We build and maintain glazing lines for sanitary-ware plants, where hand spraying is slow and uneven.
We want our own six-axis glazing robot arm with a four-position ware carousel.

1. The arm carries a spray gun and bracket, 5 kg in all, on a flange to ISO 9409-1-40-4-M6. The gun takes five 8 mm hoses.
2. The wrist reaches 2.0 m from the arm's vertical axis at 1.0 m above the floor, over a sector of 200°.
3. The three main axes reach 100°/s and the wrist axes 250°/s. The gun keeps to its taught path within 3 mm.
4. Each position carries 80 kg, with ware up to 650 × 400 mm in plan. Unfired ware may only rest, never be clamped. It turns without limit at up to 15 rpm.
5. The next piece arrives within 5 s, always advancing in the same direction.
6. Waiting ware stands at least 1.8 m from the sprayed piece, centre to centre. Arm, carousel and ware fit a 4.3 × 4.3 m bay with the arm parked.
7. Ware is loaded by hand, resting no higher than 850 mm.
8. Protection is IP66, because the booth is hosed down. Air temperature is 0 to 40 °C.
9. The supply is 380 V and 6 kW, with air at 6 bar and circulating glaze at 2 bar. Our control cabinet stands outside the booth.
10. If power or air fails, the arm stays where it is. An emergency stop must not shift the ware. An axis that overruns at full speed is caught mechanically.
11. The machine weighs at most 1,300 kg without ware, for our lifting gear.
12. We need 40 a year, at about €60,000 each for parts and assembly, without the cabinet.

**Design reasoning**

**What the ware and the bay ask**

A 650 × 400 mm piece sweeps a radius of √(325² + 200²) = 382 mm as it turns. I put the spindles 1,551 mm from the centre. Neighbours then stand 1,551 × √2 = 2,193 mm apart, and the ware sweeps 2 × (1,551 + 382) = 3.87 m. Its far corner is at 1.93 m, which explains the 2.0 m reach.

**Six layout choices**

| Taken | Rejected | Why it loses |
|---|---|---|
| Arm on a fixed column, carousel round it | Arm beside a turntable | It needs a second floor frame. At 1.8 m spacing the table sweeps 3.31 m; in line with the arm's 1.1 m floor plate that makes 4.41 m, over the bay, so the arm would have to stand in a corner |
| Beams set off 470 mm from the centre, like a pinwheel | Radial beams | The 425 mm beam foot would start outside the turret's 318 mm sweep, pushing the deck's edge from 637 to about 743 mm |
| Elbow driven by a rod from the shoulder | Motor and reducer at the elbow | 17.5 kg × 9.81 × 0.893 m = 153 N·m more at the shoulder |
| Air cylinders carry part of the arm's weight | Larger motors | See the power budget below |
| Wrist motors above the elbow, three nested tubes | Motors at the wrist | Three motors and gearboxes weigh 7 kg, more than the payload, and would sit in the spray |
| Floor plate with eight M16 anchors | Free-standing base | See the waist stop below |

**Reach and the elbow linkage**

The upper arm is 950 mm long. The wrist lies 1,300 mm along the forearm and 138 mm above the elbow's line. With the arm leaning 70°, the wrist reaches 70 + 893 + 1,266 = 2,229 mm at shoulder height, 1.0 m.

The 215 mm crank moves a pin about 151 mm from the elbow, so 77° of crank gives 125° of elbow. The price is a changing ratio. At full stretch the rod's lever about the elbow falls to 55 mm, and 350 N·m at the crank gives only about 120 N·m at the elbow.

**Holding the arm within 6 kW**

Arm and payload ask about 625 N·m at the shoulder (an estimate, to be tested). A 1 kW motor through 82:1 gives 350 N·m. Motors for all axes add up to 4 × 1 + 7 × 0.2 = 5.4 kW. At the same reduction, a shoulder motor for the full load would need about 1.8 kW, taking the total to 6.2 kW.

A cylinder of 125 mm bore pulls on a 70 mm lever instead. At 4.9 bar its rod side gives at most 11,780 mm² × 0.49 N/mm² × 0.07 m = 404 N·m. The elbow's cylinder pushes at 4.4 bar and gives at most 378 N·m. Each has a 5-litre receiver to limit the pressure swing.

The price aim settles the drives. Waist, shoulder and elbow use one motor type, 120 a year. Shoulder and elbow also share reducer, belt, lever and cylinder.

| Axis | Reduction | Rated / peak, N·m | Needed, N·m |
|---|---|---|---|
| Waist | 80:1 | 350 / 900 | about 400 for a 0.7 s stop at full reach (estimate) |
| Shoulder | 82:1 | 350 / 900 | under 250 after balancing (estimate) |
| Elbow, at its crank | 82:1 | 350 / 900 | under 250 after balancing (estimate) |
| Roll, bend, turn | 36, 32, 32:1 | 20, 15, 10 / 50, 40, 25 | 18, 13, 5 |
| Carousel | 300:1 | 800 / 2,000 | about 860 for a 0.7 s ramp (estimate) |
| Ware spindle | 100:1 | 40 / 60 | about 13 for a 0.7 s ramp |

The wrist figures take 5 kg centred 100 mm beyond the flange and 100 mm aside, without the wrist's own weight. As the tubes are coupled, the roll drive also bears the bend torque, and the bend drive the turn torque: 5 × 9.81 × (0.200 + 0.166) = 18 N·m at roll.

**Bearings and the waist stop**

Sealed crossed rollers carry the turret, and taper rollers the shoulder. The carousel's slewing ring is rated for 25 kN·m of tilting. Two adjacent loaded positions ask 785 × 1.551 × √2 = 1.7 kN·m.

The waist buffer pushes with up to 24 kN at 222 mm, a torque of 5.3 kN·m. Friction under 1,161 kg, at a coefficient of 0.3 and a 0.5 m radius, resists only 1.7 kN·m. A free-standing base would turn, and ballast would break the mass limit.

**A beam that hides its belt**

The beam is a 110 × 110 × 4 mm box. Its 102 mm inside clears the 71 mm pulley flanges. An 80 mm box would leave less than 1 mm a side. Eighty kilograms on 1,118 mm of overhang gives 878 N·m, 16 MPa and 0.57 mm of sag.

Six plastic slats with 6 mm ridges carry the ware 750 mm above the floor. The carousel advances endlessly, so its spindle motors are fed through a slip ring.

**Wrist, heat and hoses**

The aluminium forearm and the steel roll tube expand differently: 11 × 10⁻⁶ × 1,032 mm × 40 K = 0.45 mm. The tube's rear end therefore slides in its bearing's inner ring, against a wave spring.

Five 8 mm hoses need a 21.6 mm circle, and the innermost tube has a 21 mm bore. They run beside the forearm instead, with a 1,300 mm loop at the gun. The arm's motor cables rise through the hollow waist and twist there. The wrist motors' cables continue inside the upper arm.

**Making forty a year**

| Pieces | Material | Process and what it asks |
|---|---|---|
| Floor frame, deck, beams | S235 | Laser-cut or sawn, welded; the slewing-ring seat is faced after welding |
| Pedestal, turret, turret foot | Cast iron | Sand-cast; seats machined |
| Upper arm, elbow and wrist housings | A356 | Sand-cast; 1.2° draft on the arm and elbow housing |
| Shoulder trunnions | 42CrMo4 | Turned, squares milled, seats ground |
| Crank, balancer levers | S355 | Laser-cut, squares broached |
| Rod; fork cheeks | 6061-T6 | Milled; laser-cut and bored |
| Forearm | 6061-T6 | Tube with turned ends, welded; bearing seats bored afterwards |
| Wrist drive tubes | S355 | Sawn tube; inner two ground outside, roll tube welded to turned ends |
| Pinions, spur wheels | 42CrMo4 | Turned, hobbed, teeth hardened |
| Tool flange, bend sleeve | Stainless 303 | Turned |
| Side covers | ABS | Vacuum-formed, 3° draft |

Sand casting gives the turret its ledges, bosses and two 15 mm cheeks in one piece. Forty a year suits patterns better than permanent moulds. Motors, reducers, bearings, bevel gears, cylinders, belts and the gun are bought.

**Building and servicing it**

1. Anchor the frame. Fit the carousel drive, slewing ring, column and deck.
2. Add the beams. Each already holds its spindle motor, fitted from below on a slide that tensions its belt.
3. Fit the waist bearing and turret foot. Lower the waist drive into mesh, set its backlash from above, then add the turret.
4. Lower in crank and rod, and fit the crank's bearings. Lower in the arm, push its trunnion in from the side, then add its bearings, the balancers and the drives.
5. Hang the bench-built elbow, forearm and wrist. Connect the rod, cables and hoses, then close the covers.

Before work on a drive, the arm is propped and the receivers' exhaust valves are padlocked open.

**Check against the brief**

| Target | Verdict |
|---|---|
| 5 kg, ISO flange, five hoses | Flange and hoses met; 5 kg to be tested, as the shoulder and elbow loads are estimates and the roll drive is nearly fully loaded. The wrist's own weight must first be added to its 18 N·m, and the roll geared lower if that passes 20 |
| Reach 2.0 m, sector 200° | Met: 2,229 mm, 240° |
| Main axes 100°/s | Met singly at 120°/s; missed together. The elbow's crank also follows the shoulder, and its motor's 2,000 rpm gives 146°/s, which limits shoulder and elbow to about 86°/s each in the same sense. A larger motor pulley and a smaller one on the reducer, which keep the shared belt, must bring the elbow to 82 × 86/100 = 70:1, leaving 299 N·m rated for the 250 needed |
| Wrist axes 250°/s | Met singly at 300°/s; missed together. The turn motor follows the sum of all three angles, which limits them to 189°/s each in the same sense. The turn drive must go to 32 × 189/250 = 24:1, leaving 7.5 N·m for the 5 needed |
| Path within 3 mm | To be tested. Waist play alone is 1.2 mm at full reach; bend gears add about 1 mm per 200 mm of gun lever. The play and bending of all axes must be summed first, and the gears set closer if they pass 3 mm |
| 80 kg, 650 × 400 mm, 15 rpm | Turning met: 20 rpm. 80 kg not fully shown: the beam's 16 MPa is far below S235's 235, but the 8 mm slat carrier must be worked out with the load on its outer slats |
| Next piece in 5 s, one direction | Met by calculation: 90/30 + 0.7 = 3.7 s |
| Spacing, bay | Met: 2.19 m, 3.87 m; parked as drawn, the arm's wrist is 1.11 m out |
| Resting height 850 mm | Met: 750 mm |
| IP66 | Missed for the turret and side covers, which only keep off spray; the wrist, elbow housing and robot socket are sealed, to be proved by hosing. The drive sockets, pressure switches and spindle motors are IP67, which does not cover jets, and the carousel motor has no stated class; all must be bought to IP66. Covers and turret need sealed joints, a breather for the balancers' air, a closed well where crank and rod dip through the lid, a gaiter round the cables, and a seal at the foot of the hollow waist; the motors' heat must then be worked out |
| 0 to 40 °C | To be tested, once the heat of the three motors shut in the elbow housing is worked out |
| 6 kW | To be tested: 5.4 kW of motor ratings, before losses. These and the 24 V circuits' 24 × 4.5 = 108 W may take only 0.6 kW, and ramps draw more; the cycle's power must be added up, and the controller must stagger the ramps if it passes 6 kW. Of the 6 bar of air the balancers need at most 4.9; what is left at the gun must be worked out. Glaze has a feed and a return hose |
| Arm stays put | Met by calculation: brakes hold 12 × 82 = 984 N·m without air, against about 625 at the shoulder and at most 378 + 250 = 628 at the elbow's crank; at roll 0.7 × 36 = 25 against 18 before the wrist's own weight |
| Ware stays put | To be tested: the 0.7 s stop needs a friction coefficient of 0.13 |
| Overrun caught | Missed for the wrist axes, which have no end stops; each needs one, of the trailing kind where it turns 360° or more. Missed for waist, shoulder and elbow too: the waist buffer takes 320 J against about 300 J, and a motor still driving adds 900 × 27/222 = 109 J over its 27 mm stroke. At the shoulder it adds 900 × 17/100 = 153 J to a 200 J buffer, and the gun alone brings ½ × 5 × (2.16 × 2.09)² = 51 J. At the folded elbow, where the rod's levers are 82 and 177 mm, the motor adds 900 × 82/177 × 7/60 = 49 J to two 35 J buffers, and the gun ½ × 5 × (1.31 × 2.09)² = 19 J, before the forearm itself counts. All three need crush tubes of the same size instead, renewed after a hit: at a steady force the waist's takes 24 × 27 = 648 J and the elbow's pair 2 × 10 × 7 = 140 J, the latter to be tested. The shoulder's must hold 35 kN, which takes 35 × 17 = 595 J for at most 300 of arm, 153 of motor and 250 × 17/100 = 43 of weight; its lug and stop must still be checked for that force |
| 1,300 kg | Met: 1,161 kg |
| €60,000 | Not costed; shared drives serve it, but parts and assembly must be priced before release |

Three weak spots remain. The shoulder and elbow brakes sit ahead of their belts, so a broken belt leaves only the balancer. Each reducer's input needs a spring brake of 12 × 82/41 = 24 N·m under a deeper cover, dropped by a belt-break sensor. It must replace the motor's, as both together would put 2 × 984 N·m on a reducer whose peak is 1,029 N·m. A mains failure drops the brakes without the gentle ramp; a buffer supply in the cabinet must carry drives and brakes through those 0.7 s. Small shrinkage cavities may form in the arm's flanks and at the feet of the turret's cable bar; the foundry must set feeders or chills there, and the first castings must be X-rayed.

**Falling arm, sliding ware, wet turret**

The model that follows has none of these cures yet. All of them hold up its release.

design.py (build123d, millimetres) builds the pieces and their assembly, and ends with product, the parts list, where each made piece names the folder of its shop programs. Its other words: bodies: what moves as one, the first standing still; joins: how the copies of a body hold; joints: a tree, each at 0 in the pose drawn; loops: pins that close a linkage; couples: gears, screws, belts and cables; order: each copy with the way it comes from, and how far; show: about six seconds of the product at work; stands: false if it is held, hung or bolted down; mounted: what a wall, door or bench holds; carries: the load of its use; yearly: how many are made in a year; spec: the ratings, loads, sizes and flows of such a product; turn: leaves its place by turning; drives: what moves each axis; tools: tool points with their payload; harnesses: wires and cables with their ends, holds and runs, cut to length; tolerances: datums, sizes and fits that matter, by piece. Part 1 of 6:

FILE: design.py
"""Six-axis glazing robot on a four-arm carousel. The arm works in the XZ plane; the waist axis is Z."""

import functools
import math
from collections import namedtuple
from contextlib import contextmanager

from build123d import *


# ---- Axes and pose
SHOULDER_X, SHOULDER_Z = 70, 1000
UPPER_ARM, FOREARM, FOREARM_RISE = 950, 1300, 138
WRIST_OFFSET, FLANGE_OUT = 100, 66
LEAN, DROP, ROLL = -5.5, 36.5, -20  # upper arm from upright, forearm below level, wrist about the forearm
WAIST_RANGE = (-120, 120)
LEAN_RANGE = (-50, 70)
FOLD_RANGE = (-68, 57)  # forearm from square to the upper arm
CAROUSEL_TURN = 63
SPINDLE_TURNS = (10, 46, 0, 0)

# ---- Floor frame
FLOOR_SIDE, FLOOR_CORNER, FLOOR_T = 1100, 250, 20
ANCHOR_CIRCLE, ANCHOR_HOLE = 1000, 20
PLATE_EDGE = 0.5  # chamfer round the large steel plates
LEG_SIDE, LEG_WALL, LEG_H, LEG_PITCH = 100, 6, 213.5, 300
TABLE_SIDE, TABLE_T, TABLE_BORE, TABLE_EAR = 440, 24.5, 130, 72  # ground flat from 25 plate after welding
TABLE_Z = FLOOR_T + LEG_H
TABLE_TOP = TABLE_Z + TABLE_T
TIE_BAR_D, TIE_BAR_L, TIE_BAR_X = 16, 160, 24
PANEL_W, PANEL_H, PANEL_T, PANEL_Z, PANEL_WING = 260, 160, 6, 102, (145, 52)
PANEL_X = -(LEG_PITCH + LEG_SIDE) / 2
ROBOT_SOCKET_AT, CAROUSEL_SOCKET_AT, SPINDLE_SOCKET_AT = (0, -22), (-44, 54), (44, 54)
HOSE_INLETS_AT = {"air": (-78, 54), "glaze": (-222, -54), "return": (-254, -54), "spray air": (78, 54)}
ROBOT_SOCKET_CUT, ROBOT_SOCKET_PITCH, ROBOT_SOCKET_FLANGE = (112, 35), (130, 32), (140, 43)  # heavy-duty connector, size 24B
SOCKET_BOX, SOCKET_BOX_WALL, SOCKET_BOX_L, SOCKET_BOX_RIM, SOCKET_BOX_FLANGE_T = (150, 70), 4, 40, 20, 8
GLAND_PLATE_T, TRUNK_GLAND, TRUNK_GLAND_BORE, GLAZE_CLAMP_AT = 6, 50, 31, (15, 120)
GUARD_FROM, GUARD_L, GUARD_W, GUARD_H, GUARD_T = -700, 300, 220, 70, 3
RECEIVER_D, RECEIVER_L, RECEIVER_Y, RECEIVER_RISE, RECEIVER_FEET, RECEIVER_PORT = 160, 300, 290, 90, 330, (65, 65)
RECEIVER_EXHAUST, RECEIVER_SWITCH_Z, EXHAUST_BORE = (72, 24), 100, 15
SPRAY_REGULATOR_AT, SPRAY_REGULATOR_SIZE, SPRAY_REGULATOR_FEET, SPRAY_PORTS = (25, -150), (100, 50, 80), 116, [(-20, 30), (10, 30)]
MASTER_PIN, WRIST_MASTER_PIN = 6, 3  # a gauge pin through two holes sets an axis to its zero

# ---- Carousel bearing and drive
SLEW_MODULE, SLEW_TEETH, SLEW_PINION_TEETH = 5, 105, 21
SLEW_BORE, SLEW_RACE, SLEW_H, SLEW_STEP = 340, 425, 55, 10
SLEW_INNER_CIRCLE, SLEW_OUTER_CIRCLE, SLEW_BOLTS = 375, 470, 12
SLEW_CENTRES = SLEW_MODULE * (SLEW_TEETH + SLEW_PINION_TEETH) / 2
SLEW_PINION_W, SLEW_PINION_HUB, SLEW_SHAFT, SLEW_SHOULDER = 30, (70, 30), 40, 6.5
SLEW_BACKLASH, WAIST_BACKLASH, SPUR_BACKLASH = 0.08, 0.03, 0.04  # taken off the teeth of each gear of a pair
CAROUSEL_MASTER_R = 285
TABLE_TOOLING_HOLES = [(x, y) for x in (SLEW_CENTRES - 75, SLEW_CENTRES) for y in (-62, 62)]
GEARBOX_SPIGOT, GEARBOX_CIRCLE = 80, 120
ECCENTRIC, ECCENTRIC_D, ECCENTRIC_COLLAR, ECCENTRIC_PROUD = 0.5, 90, (100, 4), 8  # turning this ring sets the pinion into mesh
ANGLE_DRIVE_DROP, ANGLE_DRIVE_L, ANGLE_DRIVE_SOCKET_Y = 75, 250, 38

# ---- Carousel
DECK_R, DECK_T, DECK_BORE, DECK_TURN = 690, 20, 362, 32
DECK_SEAT_D, DECK_SEAT_RIM, DECK_SEAT_BORE, DECK_SEAT_PLATE, DECK_SEAT_T = 504, 420, 384, 10, 7  # faced outside its rim after welding
DECK_Z = TABLE_TOP + SLEW_H + DECK_SEAT_T
DECK_TOP = DECK_Z + DECK_T
PINION_HATCH, PINION_HATCH_TURN = 126, 30  # the carousel's pinion and its motor's screws are reached through it
SKIRT_H, SKIRT_T, SKIRT_R = 100, 4, 628
BEAM_SIDE, BEAM_WALL, BEAM_OFFSET = 110, 4, 470
BEAM_FROM, BEAM_TO, CAN_AT, SPINDLE_AT = 110, 1545, 10, 1478
BEAM_FOOT_T = 20
BEAM_Z = DECK_TOP + BEAM_FOOT_T
BEAM_TOP = BEAM_Z + BEAM_SIDE
BEAM_BOLTS = [(140, 500), (140, 390), (265, 320), (240, 500), (330, 495), (330, 435)]
ROOT_CORNERS = [(350, BEAM_OFFSET - BEAM_SIDE / 2), (266, 270), (BEAM_FROM + 2, 350), (BEAM_FROM + 2, BEAM_OFFSET - BEAM_SIDE / 2)]
ROOT_T, ROOT_BEND, ROOT_H = 4, 6, 100
DUCT_W, DUCT_H, DUCT_WALL, DUCT_FROM, DUCT_COPE = 80, 50, 2, 46, 104
CAN_D, CAN_WALL, CAN_H, CAN_LID_T = 114, 3, 108, 10
SPINDLE_DRIVE_SPIGOT, SPINDLE_DRIVE_CIRCLE, SPINDLE_DRIVE_L, SPINDLE_DRIVE_NOSE = 45, 80, 230, 26
# The spindle's drive slides along the beam: 15 forward the belt passes the pulley's flange; 7 back take up the weldment's scatter and the tension
SLIDE_TRAVEL, SLIDE_T, SLIDE_TAIL, SLIDE_CORNER, SLIDE_SLOT, SLIDE_SCREWS, PULLEY_WAY = (-7, 15), 10, 54, 12, 10, [(x, y) for x in (5, 45) for y in (-58, 58)], 74
JACK_LUG_X, JACK_LUG, JACK_SCREW_L = 82, (12, 25, 16), 45
JUNCTION_AT, JUNCTION_SIZE, JUNCTION_PITCH = (CAN_AT, 562), (36, 30, 115), 52
DECK_CABLE_HOLE, DECK_CLAMP_AT = (115, 580), (-150, 440)
SPINDLE_PAD_D, SPINDLE_PAD_T, SPINDLE_PAD_BORE, SPINDLE_PAD_CIRCLE = 124, 12, 80, 104
SPINDLE_HUB_D, SPINDLE_TOP, SPINDLE_SHAFT, CARRIER_CIRCLE = 84, 92, 25, 56
CARRIER_T, CARRIER_BAR, CARRIER_SPAN = 8, 40, 260
SLATS, SLAT_PITCH, SLAT_L, SLAT_T, SLAT_H, SLAT_RIDGE = 6, 90, 400, 36, 180, 15
BEAM_BELT = dict(pitch=8, width=30, land=0.7, back=1.9, groove=3.4)  # HTD 8M
BEAM_PULLEY_TEETH = 26

# ---- Pedestal and waist
PEDESTAL_D, PEDESTAL_NECK, PEDESTAL_BORE, PEDESTAL_H, PEDESTAL_FLOOR, PEDESTAL_CIRCLE = 292, 288, 236, 207, 25, 180
PEDESTAL_TOP = TABLE_TOP + PEDESTAL_H
CABLE_WAY = 100
SLIP_RING_D, SLIP_RING_SPLIT, SLIP_RING_H, SLIP_RING_LEAD_R, SLIP_RING_OUTLET, SLIP_RING_EARTH = 400, 356, 60, 159, 120, 135
SLIP_RING_PIN, SLIP_RING_PIN_AT = 10, (214, 0)
WAIST_MODULE, WAIST_TEETH, WAIST_PINION_TEETH, WAIST_PINION_W, WAIST_PINION_HUB, WAIST_SHAFT = 3, 110, 22, 30, (50, 24), 32
WAIST_BORE, WAIST_RACE, WAIST_H, WAIST_INNER_CIRCLE, WAIST_OUTER_CIRCLE, WAIST_BOLTS = 160, 228, 35, 184, 263, 12
WAIST_CENTRES = WAIST_MODULE * (WAIST_TEETH + WAIST_PINION_TEETH) / 2
WAIST_GEARBOX_L, WAIST_GEARBOX_RATIO = 105, 16
# The waist gearbox stands on a plate that an eccentric swings about a dowel; places are measured from the pinion's axis
WAIST_PLATE, WAIST_PLATE_T, WAIST_PLATE_SCREWS, WAIST_PIVOT, WAIST_PINION_WAY = (124, 190), 10, (80, 156), (0, -80), 80
WAIST_CAM_AT, WAIST_CAM_D, WAIST_CAM_THROW, WAIST_CAM_HEAD = (0, 80), 16, 0.8, (19, 7)
BUFFER_D, BUFFER_L, WAIST_BUFFER_L, BUFFER_STUD, OVERTRAVEL = 63, 50, 80, 12, 2  # the buffers touch that many degrees past each range
DOG_X, DOG_W, DOG_H, DOG_NOTCH, DOG_BOLTS, DOG_BOSS_W = 222, 120, 55, 4, [(187, -42), (187, 42)], 156
DOG_FROM, DOG_TO, DOG_GAUGE_WAY = 171, 254, (12, 33)  # the way to the gauge pin's hole: diameter, depth
WAIST_STOP_R, WAIST_STOP_Z, WAIST_STOP_T, WAIST_STOP_SCREWS = 282, 429, 25, range(162, 199, 9)
WAIST_NIPPLE = (120, 25)  # bearing and height on the foot's skirt

# ---- Turret
FOOT_Z, FOOT_H, FOOT_FLOOR, FOOT_R, FOOT_WALL = 455, 70, 20, 197, 14
SKIRT_BORE, SKIRT_BORE_H, DOG_BOSS_STOCK = 344, 46, 3  # milled true to the pilot, 4 clear of the waist gear's tips
TURRET_Z = FOOT_Z + FOOT_H
TURRET_REAR, TURRET_HALF, TURRET_CROWN, TURRET_EDGE = -290, 150, 132, 22
TURRET_FRONT = SHOULDER_X + TURRET_CROWN
TURRET_WALL, CHEEK_T, DRAFT = 13, 15, 1.2
SLOPE_Z, SLOPE_END, LID_Z = 850, -222, 870
ROD_NOTCH, ROD_NOTCH_Y = 24, 86  # in the slope's edge: room for the rod over the rear buffer's stroke
REAR_SEAM_Z, REAR_SEAM_R = 795, 3
HATCH_WINDOW, HATCH_RIM, HATCH_Z, HATCH_T = (170, 220), 22, 690, 3
FRAME_EARTH_AT, TURRET_EARTH_AT, DECK_EARTH_AT = (-30, 90), (70, -90), (-225, 225)
SLOPE_WALL, LEDGE_W, LEDGE_T, LID_LUG_T = 9, 35, 20, 14
TURRET_BOLTS = [(x, y) for x in (-150, -60, 60, 160) for y in (-116, 116)]
FOOT_TOOLING_HOLES, TURRET_TOOLING_HOLES = [(x, side * y) for x, y in ((-230, 115), (115, 90)) for side in (-1, 1)], [(-130, 590), (-90, 900), (150, 585), (150, 810)]
TURRET_DOWELS = [(-105, 116), (110, -116)]
CABLE_BAR_AT, CABLE_BAR_D, CABLE_HORN = (-12, 760), 20, (16, 45)
MOTOR_WINDOW, HOSE_WINDOW, HOSE_WINDOW_AT, RECEIVER_WINDOW, RECEIVER_WINDOW_AT = 130, 24, (-205, 815), 44, (-75, 637)
LID_T, LID_SLOT, LID_SLOT_END, LID_BAY = 3, 60, 70, (-95, 84)
LID_SCREWS = [(TURRET_FRONT - 8, -45), (TURRET_FRONT - 8, 45), (-98, 120)]
GAUGE_PANEL, GAUGE_PANEL_T, GAUGE_PANEL_UP, GAUGE_PANEL_Y = (134, 124), 3, 131, 28
REGULATORS_AT, GAUGES_AT, GAUGE_PANEL_SCREWS = ([(x, -y), (x, y)] for x, y in ((40, 30), (-9, 30), (-58, 22)))
VALVE_AT, VALVE_PITCH, VALVE_SIZE, PORT_PITCH = (-114, 74), 36, (36, 46, 40), 16
BOARD_INLET_AT, BOARD_OUTLET_X = (-14, 38), 20
BOARD_CHANNELS = {"GUN": (16, 290), "SHOULDER": (-1, 30), "WAIST": (-18, 30), "ELBOW": (-35, 30)}  # place along the board, ohms of the coil
BOARD_SIZE, BOARD_T, BOARD_X, BOARD_PITCH, STANDOFF_H = (60, 110), 1.6, 142, (50, 100), 10
HOOD_SIZE, HOOD_WALL, HOOD_SCREWS = (76, 126, 70), 3, 144

# ---- Covers: the rim runs round these circles (x, z, radius; a negative radius is hollow)
COVER_RIM = [(-117, 705, 165), (88, 697, 157), (445, 850, -200), (105, 1000, 170)]
COVER_CORNER = (-262, 842, 20)
COVER_SIDE, COVER_DEPTH, COVER_DRAFT, COVER_CHAMFER, COVER_EDGE, COVER_WALL = 165, 215, 3, 38, 12, 3
BACK_T, COVER_SCREW_AT, COVER_GAP = 12, 7, 0.5

# ---- Shoulder and elbow drives, measured from the arm's middle plane
MOTOR_SIDE, MOTOR_SPIGOT, MOTOR_CIRCLE, MOTOR_SHAFT, MOTOR_FLANGE, MOTOR_BODY, MOTOR_L = 130, 110, 145, 22, 12, 136, 205
MOTOR_SOCKET_Z, MOTOR_SOCKET_R, BRAKE_SOCKET_Y = -187, 56, 28
REDUCER_D, REDUCER_L, REDUCER_SPIGOT, REDUCER_CIRCLE, REDUCER_SHAFT, REDUCER_RATIO = 160, 74, 130, 145, 19, 41
REDUCER_FLANGE, REDUCER_FLANGE_CIRCLE, REDUCER_PILOT = 118, 92, 40
ARM_BELT = dict(pitch=5, width=25, land=0.6, back=1.2, groove=2.1)  # HTD 5M
MOTOR_PULLEY_TEETH, REDUCER_PULLEY_TEETH, BELT_CENTRES, BELT_TAKE_UP, PULLEY_HUB = 36, 72, 328.75, 6, 10
MOTOR_Z = SHOULDER_Z - BELT_CENTRES
HOUSING_D, HOUSING_FLANGE, HOUSING_CIRCLE, HOUSING_FROM, HOUSING_TO, HOUSING_NOSE = 130, 176, 152, 93, 164, (110, 176)
HOUSING_TURN, NIPPLE_R, NIPPLE_Y, NIPPLE_TILT, NIPPLE_SEAT_D = 30, 61.5, 124.5, 25, 16  # the nipple leans away from the cheek, so that a coupler fits
INNER_TAPER_Y, TRUNNION_SEAL_LAND, TRUNNION_THREAD_TO = 104, 70, 190
ARM_FLANGE, ARM_FLANGE_T, ARM_FLANGE_CIRCLE, ARM_PILOT = 120, 13, 98, 56
LEVER_Y, LEVER_T, LEVER_R, LEVER_HUB = 234, 18, 70, 58
LEVER_BOSS_D, LEVER_BOSS = 36, 2  # holds the piston rod off the lever's face
ARM_LEVER_TURN, CRANK_LEVER_TURN = 157, 140  # from the upper arm and from the crank
CRANK_SQUARE, LEVER_SQUARE, SQUARE_CORNER, TRUNNION_NECK = 56, 42, 4, 54  # crank and levers are pressed onto squares
STOP_W, STOP_H, STOP_SCREWS = 60, 72, [(0, -28), (0, -56)]
ARM_STOP_R, ARM_STOP_Y, CRANK_STOP_R, CRANK_STOP_TURN = 100, 102, 140, 219
SHOULDER_MASTER = (102, 116)  # radius and bearing of the zero holes
DRIVE_Y, DRIVE_T = 300, 15
DRIVE_TOOLING_HOLES = [(SHOULDER_X + x, SHOULDER_Z - down) for x in (-60, 60) for down in (120, 240)]
PILLAR_D, PILLAR_R = 28, 108
ANCHOR_R, ANCHOR_TURN = 425, 232
CYLINDER_D, CYLINDER_FROM, CYLINDER_TO, PISTON_ROD_L, CYLINDER_PORT_Z = 134, 30, 250, 295, 44
FEED_HOSE, RECEIVER_HOSE, PORT_BOSS, PORT_DEPTH, FITTING_L, AIR_WAY, TRANSFER_TUBE_R = 6, 12, 2, 8, 14, 10, 75
CYLINDER_PORTS = {"rod": (20, 155), "cap": (-20, -155)}  # bearings of each chamber's feed port and receiver port
CYLINDER_BORE, PISTON_ROD_D, BALANCER_PIN, ANCHOR_D, ANCHOR_THREAD, ANCHOR_BOSS = 125, 25, 20, 56, 20, 12
PIN_D, EYE_W = 16, 24
EYE_SHANK = (22, 30)  # between the piston rod and its eye: diameter, length
LEVER_BOSS_Y = LEVER_Y - LEVER_BOSS
EYE_Y = LEVER_BOSS_Y - EYE_W - 1
BALANCER_Y = (EYE_Y + LEVER_BOSS_Y) / 2
RELIEF_D, RELIEF_W = 46, 22  # in the crank trunnion's neck: room for the piston rod over the buffer's stroke

# ---- Upper arm, crank and rod
ARM_ROOT_R, ARM_TOP_R, ARM_HALF, ARM_FACE, ARM_WALL, ARM_EDGE = 112, 72, 66, 68, 6, 14
ARM_BOSS, ELBOW_BOSS, ARM_SLOT = 120, 68, 70
ARM_PLUGS, ARM_PLUG_D, ARM_REAR_SCREW = [(80, -38), (835, 10)], 16, (690, -45)  # on the rear flank: along the arm, across it
ARM_SCREW_SPOT, ARM_SCREW_BOSS = (12, 1), (14, 3)  # that screw's spot face and the boss behind it: diameter, depth
ARM_LUG_INSIDE, ARM_LUG_Y, ARM_RIB = 77, 121, (10, 30)
LUG_PAD_AT, LUG_PAD_R, LUG_PAD_T, LUG_PAD_TAPER = (-25, 85), 80, 14, 35  # thickens the wall under the stop lug
ARM_HOSE_GLAND, ARM_CABLE_GLAND, ARM_HOSE_CLAMP, FORK_HOSE_CLAMP = (-48, 330), (-40, 690), (-45, 560), (0, -62)
ARM_EARTH_AT, BOX_EARTH_AT = (20, 615), (-85, 81)
FORK_Y, FORK_T, FORK_R = 71, 20, 75
CRANK_R, CRANK_HUB = 215, 54
ROD_L, ROD_W, ROD_LOW_R, ROD_TOP_R, ROD_FLANGE, ROD_WEB = 950, 36, 35, 25, 6, 6
ROD_HOLES, ROD_HOLE_PITCH, ROD_HOLE_D = 19, 44, 22
ROD_PIN = (-150, 15)
ROD_BEARING, ROD_WASHER, ROD_GAP, ROD_SPOT, ROD_EYE_W = (22, 20), (30, 1.5), 0.5, 1.1, 23  # outside and width of needle cup and thrust washer
CRANK_EYE, CRANK_PIN_L, CLEVIS_PIN_L, HARD_PIN = 44, 45, 70, PIN_D + 0.01  # the pins are m6
CLEVIS_SCREWS = {12: (-96, 58), 8: (-72, 58)}  # thread: place
# Two buffers at each end of the elbow's range lie flat on the upper arm's flanks, so far below the elbow (1: front, -1: rear)
ELBOW_STOP_LEVERS, ELBOW_BUFFER, ELBOW_BUFFER_STUD, ELBOW_BUFFER_PITCH, ELBOW_OVERTRAVEL = {1: 60, -1: 95}, (40, 20), 10, 54, 1
FORK_SCREWS, FORK_DOWELS = (-130, -45, 10, 58), (-112, 34)
WEB_REAR, WEB_T, CROSS_BAR_SCREWS = -160, 18, {1: (88, 68), -1: (-146, 69)}
CLEVIS_GAP, CLEVIS_H, CLEVIS_EYE = 37, 50, 64
PIN_SCREW_TURN = 230
CAP_D, CAP_CIRCLE, CAP_FLANGE, CAP_H, CAP_PLUG = 94, 81, 8, 36, 34
CAP_FLAT, CAP_TURN = 37, 235  # a flat faces the rod and leaves it room for the buffers' stroke
ELBOW_SHAFT = 40

# ---- Elbow housing and forearm: x along the forearm from the elbow axis, z above it
BOX_REAR, BOX_FRONT, BOX_HALF, BOX_CORNER = -235, 200, 124, 45
BOX_Z, BOX_FLOOR, BOX_RIM, BOX_TOP, BOX_WALL, BOX_FRONT_WALL = 78, 10, 205, 264, 7, 14
GASKET_T, GASKET_SQUEEZED = 2, 1.6
BOX_GLAND_AT, GLAND_D, GLAND_H, GLAND_BORE = (-160, 145), 40, 24, 22
BOX_SCREWS = [(x, y) for x in (-196, 166) for y in (-86, 86)]
BOX_DRAIN_AT, BOX_DRAIN_PAD = (162, 0), 26
MOTOR_PLATE_X, MOTOR_PLATE_T, MOTOR_PLATE_SCREWS, MOTOR_PLATE_DOWELS = 95, 12, (-60, -20, 20, 60), (-48, 48)
GUSSET_Y, GUSSET_T, GUSSET_L, GUSSET_H, GUSSET_END, GUSSET_SCREWS, GUSSET_FOOT_SCREW = 37.5, 12, 55, 98, 22, (12, 88), 45
SPUR_MODULE, SPUR_W, SPUR_HUB_L, PINION_TEETH, PINION_FROM = 1.5, 12, 14, 44, 18
# Wrist drives: bearing round the forearm's axis, the wheel's teeth, where they start, how far the gearbox stands forward
WRIST_DRIVES = {"roll": (90, 64, 155, 42), "bend": (0, 56, 127, 0), "turn": (180, 56, 113, 0)}
CLAMP_WALL, CLAMP_SLIT, CLAMP_CUT, CLAMP_HEAD, DOG_POINT = 12, 3, 1.5, 7, 4  # the wheels' hubs
MOUNT_SIZE, MOUNT_PITCH = (96, 68), (78, 44)
SMALL_SIDE, SMALL_SPIGOT, SMALL_CIRCLE, SMALL_SHAFT, SMALL_MOTOR_L, SMALL_SOCKET = 60, 50, 70, 14, 120, (43, 0, -50)  # 200 W servo
SMALL_GEARBOX_L, SMALL_GEARBOX_SPIGOT, SMALL_GEARBOX_CIRCLE, SMALL_GEARBOX_RATIO = 64, 40, 52, 25
COLLAR_D, COLLAR_TO, COLLAR_SPIGOT, COLLAR_CIRCLE = 116, 228, 68, 90
COLLAR_RING, COLLAR_GROOVE = (104, 2), (1.5, 3)  # O-ring: bore, cord; its groove: depth, width
TUBE_D, TUBE_WALL, TUBE_TO, TUBE_PLUG = 100, 4, 1000, 15
NOSE_D, NOSE_TO = 86, 1250
ROLL_TUBE, BEND_TUBE, TURN_TUBE = (42, 2), (32, 2.5), (25, 2)
ROLL_TUBE_FROM, ROLL_TUBE_TO, ROLL_SEAL_LAND = 225, 1195, 50
THRUST_WASHERS, THRUST_WASHER_T, THRUST_PLAY = {"bend": 45, "turn": 35}, 1, 0.03  # outside diameters; shims leave each shaft that much way forward

# ---- Wrist, measured from where two axes cross
Knuckle = namedtuple("Knuckle", "d bore flat bearing seat land seal")  # flat: the neck's face; seat: where the bearing starts; land, seal: the shaft seal's diameters
FIRST_KNUCKLE, SECOND_KNUCKLE = Knuckle(82, 60, 42, "4010", 38, 45, 55), Knuckle(72, 46, 37, "3010", 36, 33, 45)
KNUCKLE_CAP_T, RETAINER_SPIGOT, RETAINER_T, ROLL_FLANGE_T, BEND_FLANGE_T = 4, 4, 3.5, 7, 5.5
NECK_CIRCLE, NECK_BOLT_PITCH, NECK_BOLT_L = 70, (16, 56), 50
LARGE_MITRE = dict(module=2, teeth=28, face=7, back=31, hub=44, end=38, bore=32)
SMALL_MITRE = dict(module=2, teeth=20, face=9, back=23, hub=25, end=31.8, bore=14)
O_RING_CORD, O_RING_GROOVE, NECK_SPIGOT = 1.5, (1.15, 2), 3.8
CAP_RING_AT, RETAINER_RING_AT, NECK_RING_AT = -3, 2.2, 1.6
MITRE_PIN, MITRE_PIN_AT, HUB_PIN, HUB_PIN_AT, HUB_PIN_TURNS, SHAFT_TIP = 5, 27.5, 4, 34.7, range(0, 360, 90), 15
STUB_D, STUB_COLLAR, STUB_PIN_AT, STUB_END = 22, 34, 66, 80
IDLER_PLAY = 0.16  # along its axis
FLANGE_D, FLANGE_T, FLANGE_CIRCLE, FLANGE_RECESS = 50, 11, 40, 25  # ISO 9409-1-40-4-M6
BRACKET_W, BRACKET_T, BRACKET_DROP, BRACKET_LEG, BRACKET_BEND, BRACKET_RADIUS = 54, 6, 70, 86, 45, 9
GUN_AT, GUN_SIDE, GUN_L, GUN_SCREWS, GUN_PORTS = 16, 44, 80, [(28, 0), (56, 0)], {"needle": (14, 0), "atomising": (40, -9), "fan": (40, 9), "glaze": (66, -9), "return": (66, 9)}

# ---- Standard parts
PITCH = {3: 0.5, 4: 0.7, 5: 0.8, 6: 1, 8: 1.25, 10: 1.5, 12: 1.75, 16: 2, 20: 2.5}
CAP_HEAD = {3: (5.5, 2.5), 4: (7, 3), 5: (8.5, 4), 6: (10, 5), 8: (13, 6), 10: (16, 8), 12: (18, 10), 16: (24, 14)}  # ISO 4762: head, key
CLEARANCE = {3: 3.4, 4: 4.5, 5: 5.5, 6: 6.6, 8: 9, 10: 11, 12: 13.5, 16: 17.5}
G_HALF, G_QUARTER, G_EIGHTH = (20.96, 1.81), (13.16, 1.34), (9.73, 0.91)  # ISO 228: diameter, pitch
PORT_SIZES = {FEED_HOSE: ("G1/8", G_EIGHTH, 4), RECEIVER_HOSE: ("G1/4", G_QUARTER, 8)}  # hose: the port's name, thread and bore
COUNTERSUNK_HEAD, HEAD_SUNK = 2.24, 0.3  # ISO 10642: head in diameters, how far it is sunk in mm
WASHERS = {8: (8.4, 16, 1.6), 10: (10.5, 20, 2)}  # ISO 7089
SHOULDER_SCREWS = {20: (16, 22, 30, 14)}  # ISO 7379: thread and its length, head and its height
KEYS = {14: (5, 5, 3, 2.3), 19: (6, 6, 3.5, 2.8), 22: (6, 6, 3.5, 2.8), 25: (8, 7, 4, 3.3), 32: (10, 8, 5, 3.3), 40: (12, 8, 5, 3.3)}  # DIN 6885: width, height, depth in shaft and hub
BEARINGS = {  # kind, bore, outside, width, grams
    "32012": ("taper roller bearing", 60, 95, 23, 600), "7006": ("sealed angular contact ball bearing", 30, 55, 13, 115),
    "7008": ("sealed angular contact ball bearing", 40, 68, 15, 190), "6008": ("sealed ball bearing", 40, 68, 15, 190),
    "6909": ("sealed ball bearing", 45, 68, 12, 130), "6809": ("sealed ball bearing", 45, 58, 7, 40),
    "4010": ("preloaded crossed roller bearing CRBH", 40, 65, 10, 150), "3010": ("preloaded crossed roller bearing CRBH", 30, 55, 10, 120)}
SLIP = 0.03  # what a shaft or spigot is under its bore
JOURNAL_FIT, SEAT_FIT, BUSH_FIT = 0.01, 0.02, 0.04  # interference: bearings on k5 shafts and in N7 housings; bushes in steel and pins in aluminium
ROD_EYE_BORE = ROD_BEARING[0] - 0.03  # R6, the seat of a drawn cup HK1620 in light metal
SHRINK = 0.03  # interference of a steel hub that is warmed or pressed on
PUSH_FIT = 0.01  # play of a keyed h6 shaft in its ground hub
END_WASHER = (10.5, 50, 6)  # bore, outside, thickness

STEEL, S355, C45, ALLOY, STAINLESS = "mild steel S235", "structural steel S355", "steel C45", "alloy steel 42CrMo4", "stainless steel 304"
ALUMINIUM, CAST_ALUMINIUM, IRON = "aluminium 6061-T6", "aluminium A356", "cast iron"
GREEN, BLACKENED = "#12a043 paint", "blackened steel"

X, Y, Z = Vector(1, 0, 0), Vector(0, 1, 0), Vector(0, 0, 1)
ON_BASE = (Align.CENTER, Align.CENTER, Align.MIN)
CENTRE = [(0, 0)]


# ======== Modelling helpers
PIECES, MAKERS, FEATURES, DRAWING = {}, {}, {}, []


def piece(name, entry):
    """Lists a piece. While it is drawn, its holes, threads, keyways, turned section and blank are noted under FEATURES."""
    def listed(build):
        @functools.cache
        def make():
            DRAWING.append(FEATURES[name])
            shape = build()
            if threads := DRAWING.pop()["threads"]:
                entry["threads"] = threads
            return shape
        PIECES[name], MAKERS[name], FEATURES[name] = entry, make, {"holes": [], "threads": [], "keyseats": [], "lead_ins": []}
        make.piece = name
        return make
    return listed


def made(name, material, finish):
    return piece(name, {"folder": name.lower().replace(" ", "_"), "material": material, "finish": finish})


def bought(name, sold_as, material, finish, grams, **more):
    return piece(name, {"bought": sold_as, "material": material, "finish": finish, "grams": grams, **more})


def note(**features):
    DRAWING[-1].update(features)


def polar(r, angle, centre=(0, 0)):
    return centre[0] + r * math.cos(math.radians(angle)), centre[1] + r * math.sin(math.radians(angle))


def circle_of(d, count, start=0, centre=(0, 0)):
    return [polar(d / 2, start + 360 * k / count, centre) for k in range(count)]


def corners_of(pitch, centre=(0, 0)):
    return [(centre[0] + i * pitch[0] / 2, centre[1] + j * pitch[1] / 2) for i in (-1, 1) for j in (-1, 1)]


def facing(origin, normal, x_dir=None):
    """A frame on a face; its z points out of the material."""
    return Location(Plane(origin, x_dir or (Y if abs(Vector(normal).X) > 0.99 else X), normal))


def top(z):
    return Pos(0, 0, z)


def under(z):
    return facing((0, 0, z), -Z)


def radial(d, z, angle=0):
    return Rot(0, 0, angle) * facing((d / 2, 0, z), X)


def at(frame, x=0, y=0, z=0):
    return [round(v, 4) for v in (frame * Pos(x, y, z)).position]


def way(frame, direction=Z):
    return [round(v, 6) for v in (frame * Pos(direction)).position - frame.position]


def thread(d, pitch, frame, length, male=False):
    DRAWING[-1]["threads"].append({"male": male, "d": d, "pitch": pitch, "from": at(frame), "to": at(frame, z=-length)})


def drill_body(d, depth, pointed):
    tip = depth + pointed * d / 2 / math.tan(math.radians(59))
    return Solid.revolve(Face(Wire.make_polygon([(0, 0, 0.5), (d / 2, 0, 0.5), (d / 2, 0, -depth), (0, 0, -tip)])), 360, Axis.Z)


def drilled(frame, points, d, depth, kind="drill"):
    """Holes into the face of that frame: "drill" and "ream" go through, "bore" has a flat floor, "blind" and the reamed "seat" the drill's point."""
    add([frame * Pos(*p) * drill_body(d, depth, kind in ("blind", "seat")) for p in points], mode=Mode.SUBTRACT)
    DRAWING[-1]["holes"] += [dict(kind=kind, at=at(frame, *p), along=way(frame, -Z), d=d, depth=depth, through=kind in ("drill", "ream")) for p in points]


def tapped(frame, points, d, depth, through=False, pitch=None):
    pitch = pitch or PITCH[d]
    core, drill_depth = round(d - pitch + 0.01, 1), depth if through else depth + 2 * pitch
    add([frame * Pos(*p) * drill_body(d, depth, False) for p in points], mode=Mode.SUBTRACT)
    if not through:
        add([frame * Pos(*p) * drill_body(core, drill_depth, True) for p in points], mode=Mode.SUBTRACT)
    for p in points:
        thread(d, pitch, frame * Pos(*p), depth)
        DRAWING[-1]["holes"].append(dict(kind="tap", at=at(frame, *p), along=way(frame, -Z), d=core, depth=drill_depth, through=through, tap=d, pitch=pitch, tap_depth=depth))


def countersunk(frame, points, screw, depth):
    """Through holes in which ISO 10642 heads lie just under the face."""
    mouth = COUNTERSUNK_HEAD * screw + 2 * HEAD_SUNK
    drilled(frame, points, CLEARANCE[screw], depth)
    add([frame * Pos(*p, -mouth / 2) * Solid.make_cone(0, mouth / 2, mouth / 2) for p in points], mode=Mode.SUBTRACT)
    for hole in DRAWING[-1]["holes"][-len(points):]:
        hole["countersink"] = round(mouth, 2)


def lead_in(frame, d, size=0.5):
    """A chamfer at the mouth of a bore."""
    add(frame * top(-size) * Solid.make_cone(d / 2, d / 2 + size, size), mode=Mode.SUBTRACT)
    DRAWING[-1]["lead_ins"].append(dict(at=at(frame), out=way(frame), d=d, size=size))


def round_bar(d, z0, z1, points=CENTRE, frame=Pos(), mode=Mode.ADD):
    add([frame * Pos(*p, z0) * Solid.make_cylinder(d / 2, z1 - z0) for p in points], mode=mode)


def block(xs, ys, zs, mode=Mode.ADD):
    add(Pos(xs[0], ys[0], zs[0]) * Solid.make_box(xs[1] - xs[0], ys[1] - ys[0], zs[1] - zs[0]), mode=mode)


def turned(start, outside, inside=(), edge=0.5, rounds=()):
    """Half section of a round piece. Steps are (diameter, up to z) or, for a cone, (from diameter, to diameter, up to z).
    Square outer corners are chamfered by edge; rounds lists (diameter, z, radius) of those that are rounded."""
    def steps(rows):
        levels = [start] + [row[-1] for row in rows]
        return [p for row, z0, z1 in zip(rows, levels, levels[1:]) for p in ((row[0] / 2, z0), (row[-2] / 2, z1))]
    corners = [Vector(r, 0, z) for r, z in dict.fromkeys(steps(outside) + steps(inside or [(0, outside[-1][-1])])[::-1])]
    radii, points = {(d / 2, z): r for d, z, r in rounds}, []
    for before, corner, after in zip(corners[-1:] + corners, corners, corners[1:] + corners[:1]):
        a, b = corner - before, after - corner
        if corner.X and abs(a.dot(b)) < 1e-6 and a.cross(b).Y < 0 and min(a.length, b.length) > 2.5 * edge > 0 and (corner.X, corner.Z) not in radii:
            points += [corner - a.normalized() * edge, corner + b.normalized() * edge]
        else:
            points.append(corner)
    section = Face(Wire.make_polygon(points))
    for (r, z), radius in radii.items():
        section = section.fillet_2d(radius, [section.vertices().sort_by_distance((r, 0, z))[0]])
    note(section=section)
    return section


def wrapped(circles):
    """The outline that runs anticlockwise round circles (x, y, radius) on their common tangents."""
    runs = []
    for (x0, y0, r0), (x1, y1, r1) in zip(circles, circles[1:] + circles[:1]):
        normal = math.degrees(math.atan2(y1 - y0, x1 - x0) - math.acos((r0 - r1) / math.hypot(x1 - x0, y1 - y0)))
        runs.append((Vector(polar(r0, normal, (x0, y0))), Vector(polar(r1, normal, (x1, y1)))))
    return Face(Wire([e for (a, b), (c, _) in zip(runs, runs[1:] + runs[:1]) for e in (Edge.make_line(a, b), Edge.make_tangent_arc(b, b - a, c))]))


def box_section(w, h, wall):
    with BuildSketch(mode=Mode.PRIVATE) as section:
        RectangleRounded(w, h, 2 * wall)
        RectangleRounded(w - 2 * wall, h - 2 * wall, wall, mode=Mode.SUBTRACT)
    note(stock={"type": "box", "w": w, "h": h, "wall": wall, "r": 2 * wall})
    return section.sketch


def round_section(d, wall=0):
    note(stock={"type": "tube", "d": d, "wall": wall} if wall else {"type": "round", "d": d})
    return Face(Wire.make_circle(d / 2), [Wire.make_circle(d / 2 - wall)] if wall else [])


def cut_teeth(module, teeth, z0, z1, backlash, rounding=0.46):
    """Involute teeth of 20 degrees, one of them on +x."""
    pitch_r = module * teeth / 2
    base, root, tip = pitch_r * math.cos(math.radians(20)), pitch_r - 1.25 * module, pitch_r + 1.1 * module
    involute = lambda r: math.tan(a := math.acos(min(base / r, 1))) - a
    half = lambda r: math.degrees((math.pi * module / 2 - backlash) / (2 * pitch_r) + involute(pitch_r) - involute(r))
    blend = rounding * module
    low, edges = max(base, root + blend), []
    arcs = [(low, (2 * low + pitch_r) / 3, pitch_r), (pitch_r, (pitch_r + tip) / 2, tip)] if teeth < 40 else [(low, pitch_r, tip)]
    for k in range(teeth):
        flank = lambda r, side, aside=0, tooth=k: polar(r, 360 * tooth / teeth + side * (half(max(r, low)) + math.degrees(aside / r)))
        for side in (-1, 1):
            edges += [Edge.make_three_point_arc(*(flank(r, side) for r in arc)) for arc in arcs]
            if low > root + blend:
                edges.append(Edge.make_line(flank(root + blend, side), flank(low, side)))
            if blend:
                edges.append(Edge.make_three_point_arc(*(flank(root + up * blend, side, out * blend) for up, out in ((1, 0), (0.3, 0.3), (0, 1)))))
        edges += [Edge.make_line(flank(tip, -1), flank(tip, 1)), Edge.make_line(flank(root, 1, blend), flank(root, -1, blend, k + 1))]
    extrude(top(z0) * Face(Wire.make_circle(tip + module), [Wire(edges)]), z1 - z0, dir=Z, mode=Mode.SUBTRACT)
    note(teeth={"module": module, "teeth": teeth, "from": z0, "to": z1, "backlash": backlash})


def keyway(d, z0, z1):
    """Keyway on +x through a hub of bore d."""
    width, _, _, depth = KEYS[d]
    block((0, d / 2 + depth), (-width / 2, width / 2), (z0, z1), Mode.SUBTRACT)
    note(keyway={"from": z0, "to": z1, "section": {"type": "keyway", "w": width, "to": d / 2 + depth}})


def square_hole(side, z0, z1):
    drilled(top(z1), CENTRE, side - 2, z1 - z0, "ream")  # pilot for the broach
    with BuildSketch(mode=Mode.PRIVATE) as hole:
        RectangleRounded(side, side, SQUARE_CORNER)
    extrude(top(z0) * hole.sketch, z1 - z0, dir=Z, mode=Mode.SUBTRACT)
    note(keyway={"from": z0, "to": z1, "section": {"type": "rect", "w": side, "h": side, "r": SQUARE_CORNER}})


def square_flats(side, d, z0, z1):
    """Four flats on a land of diameter d, tight in a square hole of that side."""
    flat = Pos((side + SHRINK) / 2, -d / 2, z0) * Solid.make_box(d, d, z1 - z0)
    for k in range(4):
        add(Rot(0, 0, 90 * k) * flat, mode=Mode.SUBTRACT)
    DRAWING[-1].setdefault("squares", []).append((side + SHRINK, d, z0, z1))


def key_body(d, z, length):
    width, height, depth, _ = KEYS[d]
    ends = [(s * (length - width) / 2, 0, width / 2) for s in (-1, 1)]
    return Solid.extrude(facing((d / 2 - depth, 0, z), X, Z) * wrapped(ends), X * height)


def keyseat(d, z, length):
    add(key_body(d, z, length), mode=Mode.SUBTRACT)
    DRAWING[-1]["keyseats"].append((d, z, length))


def chamfer_rim(plate, holes=False):
    """Breaks both edges round a plate's outline, and round its circular holes if asked."""
    faces = plate.faces().sort_by(Axis.Z)
    below, above = ([face.outer_wire()] + [wire for wire in face.inner_wires() if holes and len(wire.edges()) == 1] for face in (faces[0], faces[-1]))
    note(blank=faces[0], rims=below)
    chamfer([edge for wire in (*below, *above) for edge in wire.edges()], PLATE_EDGE)


def bend_frame(start, outer_radius, angle):
    """The flange of a sheet that is bent up at x = start."""
    return Pos(start, 0, outer_radius) * Rot(0, -angle, 0) * Pos(0, 0, -outer_radius)


def bend_allowance(t, angle, radius=None, k=0.38):
    return math.radians(angle) * ((radius or t) + k * t)


def fold(blank, t, bends, radius=None, k=0.38):
    """Folds a blank upward; each bend is (x on the blank where it starts, angle)."""
    radius, frame, done = radius or t, Pos(), blank.bounding_box().min.X
    for start, angle in [*bends, (blank.bounding_box().max.X, 0)]:
        flat = Solid.extrude((blank & Pos((done + start) / 2, 0) * Face.make_rect(start - done, 2000)).faces()[0], Z * t)
        add(frame * flat)
        if angle:
            add(frame * Solid.revolve(flat.faces().sort_by(Axis.X)[-1], angle, Axis((start, 0, t + radius), -Y)))
            done = start + bend_allowance(t, angle, radius, k)
            frame = frame * Pos(start, 0, t + radius) * Rot(0, -angle, 0) * Pos(-done, 0, -t - radius)
    note(blank=blank, thickness=t, bends=[(start + bend_allowance(t, angle, radius, k) / 2, angle, radius, k) for start, angle in bends])


def drafted(outline, levels):
    """A solid through outline(inset) at each (z, inset)."""
    return Solid.make_loft([(top(z) * outline(inset)).faces()[0].outer_wire() for z, inset in levels], ruled=True)


def cast_bar(d, half, blend=4):
    """A round bar that blends into two walls at z = -half and half."""
    with BuildPart(mode=Mode.PRIVATE) as bar:
        round_bar(d, -half, half)
        for side in (-1, 1):
            round_bar(d + 2 * blend + 2, *sorted((side * half, side * (half + 2))))
        fillet(bar.edges().filter_by(GeomType.CIRCLE).group_by(SortBy.RADIUS)[0], blend)
    return bar.part


def bearing_seat(number):
    """Diameter and width of the bore for an outer ring."""
    return BEARINGS[number][2] - SEAT_FIT, BEARINGS[number][3]


def journal(number):
    return BEARINGS[number][1] + JOURNAL_FIT


def draft_over(height):
    return height * math.tan(math.radians(DRAFT))


# ======== Floor frame
@made("Floor plate", STEEL, GREEN)
def make_floor_plate():
    with BuildPart() as plate:
        with BuildSketch() as outline:
            Rectangle(FLOOR_SIDE, FLOOR_SIDE)
            chamfer(outline.vertices(), FLOOR_CORNER)
            fillet(outline.vertices(), 30)
            with Locations(circle_of(ANCHOR_CIRCLE, 8, 22.5)):  # M16 anchors
                Circle(ANCHOR_HOLE / 2, mode=Mode.SUBTRACT)
        extrude(amount=FLOOR_T)
        chamfer_rim(plate)
        tapped(top(FLOOR_T), corners_of((RECEIVER_FEET, 2 * RECEIVER_Y)), 8, FLOOR_T, True)
        tapped(top(FLOOR_T), circle_of(SPRAY_REGULATOR_FEET, 2, 0, SPRAY_REGULATOR_AT) + [GLAZE_CLAMP_AT], 5, 12)
        tapped(top(FLOOR_T), [FRAME_EARTH_AT], 6, 9)
    return plate.part


@made("Cable guard", STEEL, GREEN)
def make_cable_guard():
    """The supply lines leave through this tunnel, under the path of the spindle motors."""
    leg, bend = GUARD_H - 2 * GUARD_T, bend_allowance(GUARD_T, 90)
    second = leg + bend + GUARD_W - 4 * GUARD_T
    with BuildPart() as guard:
        with BuildSketch(mode=Mode.PRIVATE) as blank:
            Rectangle(second + bend + leg, GUARD_L, align=Align.MIN)
        fold(blank.sketch, GUARD_T, [(leg, 90), (second, 90)])
    return guard.part


@made("Frame leg", STEEL, GREEN)
def make_frame_leg():
    with BuildPart() as leg:
        extrude(box_section(LEG_SIDE, LEG_SIDE, LEG_WALL), LEG_H)
        drilled(radial(LEG_SIDE, 25), CENTRE, 6, LEG_WALL)  # vent
    return leg.part


def gearbox_seat(face, t, screw):
    """Bore and recess for an eccentric ring; the screw holes leave room for its throw."""
    drilled(face, [(0, ECCENTRIC)], ECCENTRIC_D, t, "ream")
    drilled(face, [(0, ECCENTRIC)], ECCENTRIC_COLLAR[0], ECCENTRIC_COLLAR[1], "bore")
    drilled(face, circle_of(GEARBOX_CIRCLE, 4, 45), CLEARANCE[screw] + ECCENTRIC, t)


@made("Carousel eccentric", C45, BLACKENED)
def make_carousel_eccentric():
    """Turned with a hook spanner while the gearbox's screws are slack; the gearbox then clamps its collar."""
    (collar, height), length = ECCENTRIC_COLLAR, TABLE_T + ECCENTRIC_PROUD
    with BuildPart() as ring:
        revolve(turned(0, [(collar - 1, height), (ECCENTRIC_D - SLIP, length)], [(GEARBOX_SPIGOT - 3, length)]), Axis.Z)
        drilled(under(0), [(0, -ECCENTRIC)], GEARBOX_SPIGOT, length, "ream")
        for turn in range(0, 360, 60):
            drilled(radial(ECCENTRIC_D, TABLE_T + ECCENTRIC_PROUD / 2 - 0.5, turn), CENTRE, 4, 7)
    return ring.part


@made("Frame table", STEEL, GREEN)
def make_frame_table():
    with BuildPart() as table:
        with BuildSketch() as outline:
            Rectangle(TABLE_SIDE, TABLE_SIDE)
            add(wrapped([(0, 0, 1.6 * TABLE_EAR), (SLEW_CENTRES, 0, TABLE_EAR)]))
            fillet(outline.vertices().filter_by(lambda v: abs(abs(v.X) - TABLE_SIDE / 2) < 0.1), 20)
            Circle(TABLE_BORE / 2, mode=Mode.SUBTRACT)
            with Locations((0, -SLIP_RING_LEAD_R)):
                Circle(13, mode=Mode.SUBTRACT)
        extrude(amount=TABLE_T)
        gearbox_seat(Pos(SLEW_CENTRES, 0) * under(0), TABLE_T, 10)
        drilled(top(TABLE_T), [polar(CAROUSEL_MASTER_R, 135)], MASTER_PIN, TABLE_T, "ream")
        drilled(top(TABLE_T), TABLE_TOOLING_HOLES, CLEARANCE[6], TABLE_T)
        tapped(top(TABLE_T), circle_of(SLEW_INNER_CIRCLE, SLEW_BOLTS, 15), 12, TABLE_T, True)
        tapped(top(TABLE_T), circle_of(PEDESTAL_CIRCLE, 8), 16, TABLE_T, True)
    return table.part


@made("Tie bar", STEEL, GREEN)
def make_tie_bar():
    with BuildPart() as bar:
        extrude(round_section(TIE_BAR_D), TIE_BAR_L)
    return bar.part


SOCKET_SCREWS = corners_of(ROBOT_SOCKET_PITCH, ROBOT_SOCKET_AT)


@made("Socket panel", STEEL, GREEN)
def make_socket_panel():
    """Its wing keeps the glaze unions low, and beyond a leg from all that is electric."""
    with BuildPart() as panel:
        with BuildSketch() as outline:
            Rectangle(PANEL_W, PANEL_H)
            with Locations((-PANEL_W / 2, -PANEL_H / 2)):
                Rectangle(*PANEL_WING, align=(Align.MAX, Align.MIN))
            fillet(outline.vertices(), 6)
            with Locations(ROBOT_SOCKET_AT):
                RectangleRounded(*ROBOT_SOCKET_CUT, 3, mode=Mode.SUBTRACT)
        extrude(amount=PANEL_T)
        tapped(top(PANEL_T), SOCKET_SCREWS, 4, PANEL_T, True)
        tapped(top(PANEL_T), [CAROUSEL_SOCKET_AT, SPINDLE_SOCKET_AT], 25, PANEL_T, True, 1.5)
        tapped(top(PANEL_T), list(HOSE_INLETS_AT.values()), 16, PANEL_T, True, 1.5)
    return panel.part


@made("Socket box", STEEL, GREEN)
def make_socket_box():
    """Shuts in the back of the robot's socket; it is seal-welded all round to the panel and to its flange."""
    with BuildPart() as box:
        extrude(box_section(*SOCKET_BOX, SOCKET_BOX_WALL), SOCKET_BOX_L)
    return box.part


GLAND_PLATE = [side + 2 * SOCKET_BOX_RIM for side in SOCKET_BOX]
GLAND_PLATE_SCREWS = [(x * (GLAND_PLATE[0] / 2 - 9), y * (GLAND_PLATE[1] / 2 - 9)) for x in (-1, 0, 1) for y in (-1, 1)]  # outside the box


def socket_box_rim(window=True):
    with BuildSketch(mode=Mode.PRIVATE) as rim:
        RectangleRounded(*GLAND_PLATE, 9)
        if window:
            RectangleRounded(*[side - 2 * SOCKET_BOX_WALL for side in SOCKET_BOX], SOCKET_BOX_WALL, mode=Mode.SUBTRACT)
    return rim.sketch


@made("Socket box flange", STEEL, GREEN)
def make_socket_box_flange():
    with BuildPart() as flange:
        extrude(socket_box_rim(), SOCKET_BOX_FLANGE_T)
        tapped(top(SOCKET_BOX_FLANGE_T), GLAND_PLATE_SCREWS, 5, SOCKET_BOX_FLANGE_T, True)
    return flange.part


@made("Gland plate gasket", "rubber NBR", "black rubber")
def make_gland_plate_gasket():
    with BuildPart() as gasket:
        extrude(socket_box_rim(), GASKET_T)
        with Locations(GLAND_PLATE_SCREWS):
            Hole(3)
    return gasket.part


@made("Gland plate", STEEL, GREEN)
def make_gland_plate():
    with BuildPart() as plate:
        extrude(socket_box_rim(False), GLAND_PLATE_T)
        drilled(top(GLAND_PLATE_T), GLAND_PLATE_SCREWS, CLEARANCE[5], GLAND_PLATE_T)
        tapped(top(GLAND_PLATE_T), CENTRE, TRUNK_GLAND, GLAND_PLATE_T, True, 1.5)
    return plate.part


def keyed_pinion(module, teeth, width, hub, bore, backlash):
    """Goes onto its shaft hub first, and the end screw clamps it against the shoulder; the key is tight in a P9 keyway through hub and teeth."""
    length = hub[1] + width
    with BuildPart() as pinion:
        revolve(turned(0, [hub, (module * (teeth + 2), length)], [(bore, length)]), Axis.Z)
        keyway(bore, 0, length)
        cut_teeth(module, teeth, hub[1], length, backlash)
    return pinion.part


@made("Carousel pinion", ALLOY, BLACKENED)
def make_carousel_pinion():
    return keyed_pinion(SLEW_MODULE, SLEW_PINION_TEETH, SLEW_PINION_W, SLEW_PINION_HUB, SLEW_SHAFT, SLEW_BACKLASH)

@made("Pedestal", IRON, GREEN)
def make_pedestal():
    with BuildPart() as pedestal:
        revolve(turned(-4, [(TABLE_BORE - 0.6, 0), (PEDESTAL_D, DECK_TOP - TABLE_TOP), (PEDESTAL_NECK, PEDESTAL_H)],
                       [(CABLE_WAY, PEDESTAL_FLOOR), (PEDESTAL_BORE, PEDESTAL_H)], 1), Axis.Z)
        drilled(under(0), circle_of(PEDESTAL_CIRCLE, 8), CLEARANCE[16], PEDESTAL_FLOOR)
        tapped(top(PEDESTAL_H), circle_of(WAIST_OUTER_CIRCLE, WAIST_BOLTS), 10, 22)
        wall = (PEDESTAL_NECK - PEDESTAL_BORE) / 2 + 1
        for turn in WAIST_STOP_SCREWS:
            tapped(radial(PEDESTAL_NECK, WAIST_STOP_Z - TABLE_TOP, turn), CENTRE, 12, wall, True)
        drilled(radial(PEDESTAL_NECK, WAIST_STOP_Z - TABLE_TOP), CENTRE, MASTER_PIN, wall, "ream")
    return pedestal.part


@made("Waist stop", S355, GREEN)
def make_waist_stop():
    """Its two flanks meet the dog's buffers flat on."""
    face = DOG_W / 2 + WAIST_BUFFER_L
    half = [tuple(at(Rot(0, 0, WAIST_RANGE[1] + OVERTRAVEL), *p)[:2]) for p in ((125, 25), (DOG_X - BUFFER_D / 2 - 3, face), (WAIST_STOP_R + 60, face))]
    with BuildPart() as stop:
        with BuildSketch():
            Polygon(*half, *[(x, -y) for x, y in half[::-1]], align=None)
            Circle(WAIST_STOP_R, mode=Mode.INTERSECT)
            Circle(PEDESTAL_NECK / 2, mode=Mode.SUBTRACT)
        extrude(amount=WAIST_STOP_T)
        for turn in WAIST_STOP_SCREWS:
            drilled(radial(2 * WAIST_STOP_R, WAIST_STOP_T / 2, turn), CENTRE, CLEARANCE[12], WAIST_STOP_R - PEDESTAL_NECK / 2 + 1)
    return stop.part


@made("Waist dog", S355, GREEN)
def make_waist_dog():
    """Let into the foot's skirt, whose lower edge is at z = 0."""
    middle, gauge_seat = WAIST_STOP_Z - FOOT_Z, DOG_TO - DOG_GAUGE_WAY[1]
    with BuildPart() as dog:
        block((DOG_FROM, DOG_TO), (-DOG_W / 2, DOG_W / 2), (DOG_NOTCH - DOG_H, DOG_NOTCH))
        chamfer(dog.edges().filter_by(Axis.Z), 1)
        drilled(top(DOG_NOTCH), DOG_BOLTS, CLEARANCE[16], DOG_H)
        drilled(under(DOG_NOTCH - DOG_H), DOG_BOLTS, 25, 16, "bore")
        drilled(radial(2 * DOG_TO, middle), CENTRE, *DOG_GAUGE_WAY, "blind")
        drilled(radial(2 * gauge_seat, middle), CENTRE, MASTER_PIN, gauge_seat - DOG_FROM, "ream")
        for turn in (90, 270):
            tapped(Pos(DOG_X, 0) * radial(DOG_W, middle, turn), CENTRE, 12, BUFFER_STUD + 2)
    return dog.part


# ======== Carousel: x runs along a beam, y out to it
CAN_AXIS = Pos(CAN_AT, BEAM_OFFSET)
SLIDE_FRONT = SLIDE_SCREWS[-1][0] - SLIDE_TRAVEL[0] + SLIDE_CORNER


def slide_outline(travel=(0, 0), room=0):
    """The motor slide or, with its travel, the window that it needs."""
    rear, front, y = SLIDE_SCREWS[0][0] - SLIDE_TRAVEL[1] + travel[0], SLIDE_FRONT - SLIDE_CORNER + travel[1], SLIDE_SCREWS[-1][1]
    return wrapped([(travel[0], 0, SLIDE_TAIL + room)] + [(*p, SLIDE_CORNER + room) for p in ((rear, -y), (front, -y), (front, y), (rear, y))])


@made("Carousel deck", STEEL, GREEN)
def make_carousel_deck():
    with BuildPart() as deck:
        with BuildSketch() as outline:
            RegularPolygon(DECK_R, 8, rotation=DECK_TURN)
            fillet(outline.vertices(), 12)
            Circle(DECK_BORE / 2, mode=Mode.SUBTRACT)
            with Locations(polar(SLEW_CENTRES, PINION_HATCH_TURN)):
                Circle(PINION_HATCH / 2, mode=Mode.SUBTRACT)
            with PolarLocations(0, 4):
                add(CAN_AXIS * slide_outline(SLIDE_TRAVEL, 2), mode=Mode.SUBTRACT)
                with Locations(CAN_AXIS * Pos(JACK_LUG_X, 0)):  # for the jack screw and its spanner
                    SlotOverall(2 * JACK_SCREW_L + 10, JACK_LUG[1] + 12, mode=Mode.SUBTRACT)
                with Locations(DECK_CABLE_HOLE):
                    Circle(15, mode=Mode.SUBTRACT)
        extrude(amount=DECK_T)
        chamfer_rim(deck, holes=True)
        drilled(top(DECK_T), circle_of(SLEW_OUTER_CIRCLE, SLEW_BOLTS, 15), CLEARANCE[12], DECK_T)
        tapped(top(DECK_T), circle_of(PINION_HATCH + 18, 3, 0, polar(SLEW_CENTRES, PINION_HATCH_TURN)), 5, 12)
        drilled(top(DECK_T), [SLIP_RING_PIN_AT], SLIP_RING_PIN, DECK_T, "ream")
        drilled(top(DECK_T), [(0, CAROUSEL_MASTER_R)], MASTER_PIN, DECK_T, "ream")
        tapped(top(DECK_T), [DECK_EARTH_AT], 6, 9)
        for k in range(4):
            station = Rot(0, 0, 90 * k) * top(DECK_T)
            drilled(station, BEAM_BOLTS, CLEARANCE[12], DECK_T)
            tapped(station, [*circle_of(JUNCTION_PITCH, 2, 0, JUNCTION_AT), DECK_CLAMP_AT], 5, 12)
    return deck.part


DECK_SEAT_TOOLING_HOLES = circle_of((DECK_SEAT_RIM + DECK_SEAT_BORE) / 2, 6)


@made("Deck seat", STEEL, GREEN)
def make_deck_seat():
    """Welded under the deck. When all seams are done, it is faced flat within 0.05 for the slewing ring."""
    with BuildPart() as seat:
        Cylinder(DECK_SEAT_D / 2, DECK_SEAT_T, align=ON_BASE)
        Cylinder(DECK_SEAT_RIM / 2, DECK_SEAT_PLATE, align=ON_BASE)
        Hole(DECK_SEAT_BORE / 2)
        drilled(top(DECK_SEAT_PLATE), DECK_SEAT_TOOLING_HOLES, CLEARANCE[6], DECK_SEAT_PLATE)
        drilled(top(DECK_SEAT_T), circle_of(SLEW_OUTER_CIRCLE, SLEW_BOLTS, 15), CLEARANCE[12], DECK_SEAT_T)
    return seat.part


@made("Pinion hatch", STEEL, GREEN)
def make_pinion_hatch():
    with BuildPart() as hatch:
        Cylinder(PINION_HATCH / 2 + 18, HATCH_T, align=ON_BASE)
        with Locations(circle_of(PINION_HATCH + 18, 3)):
            Hole(CLEARANCE[5] / 2)
    return hatch.part


@made("Deck skirt", STEEL, GREEN)
def make_deck_skirt():
    with BuildPart() as skirt:
        Box(round(2 * SKIRT_R * math.tan(math.pi / 8)) - 1, SKIRT_H, SKIRT_T, align=ON_BASE)
    return skirt.part
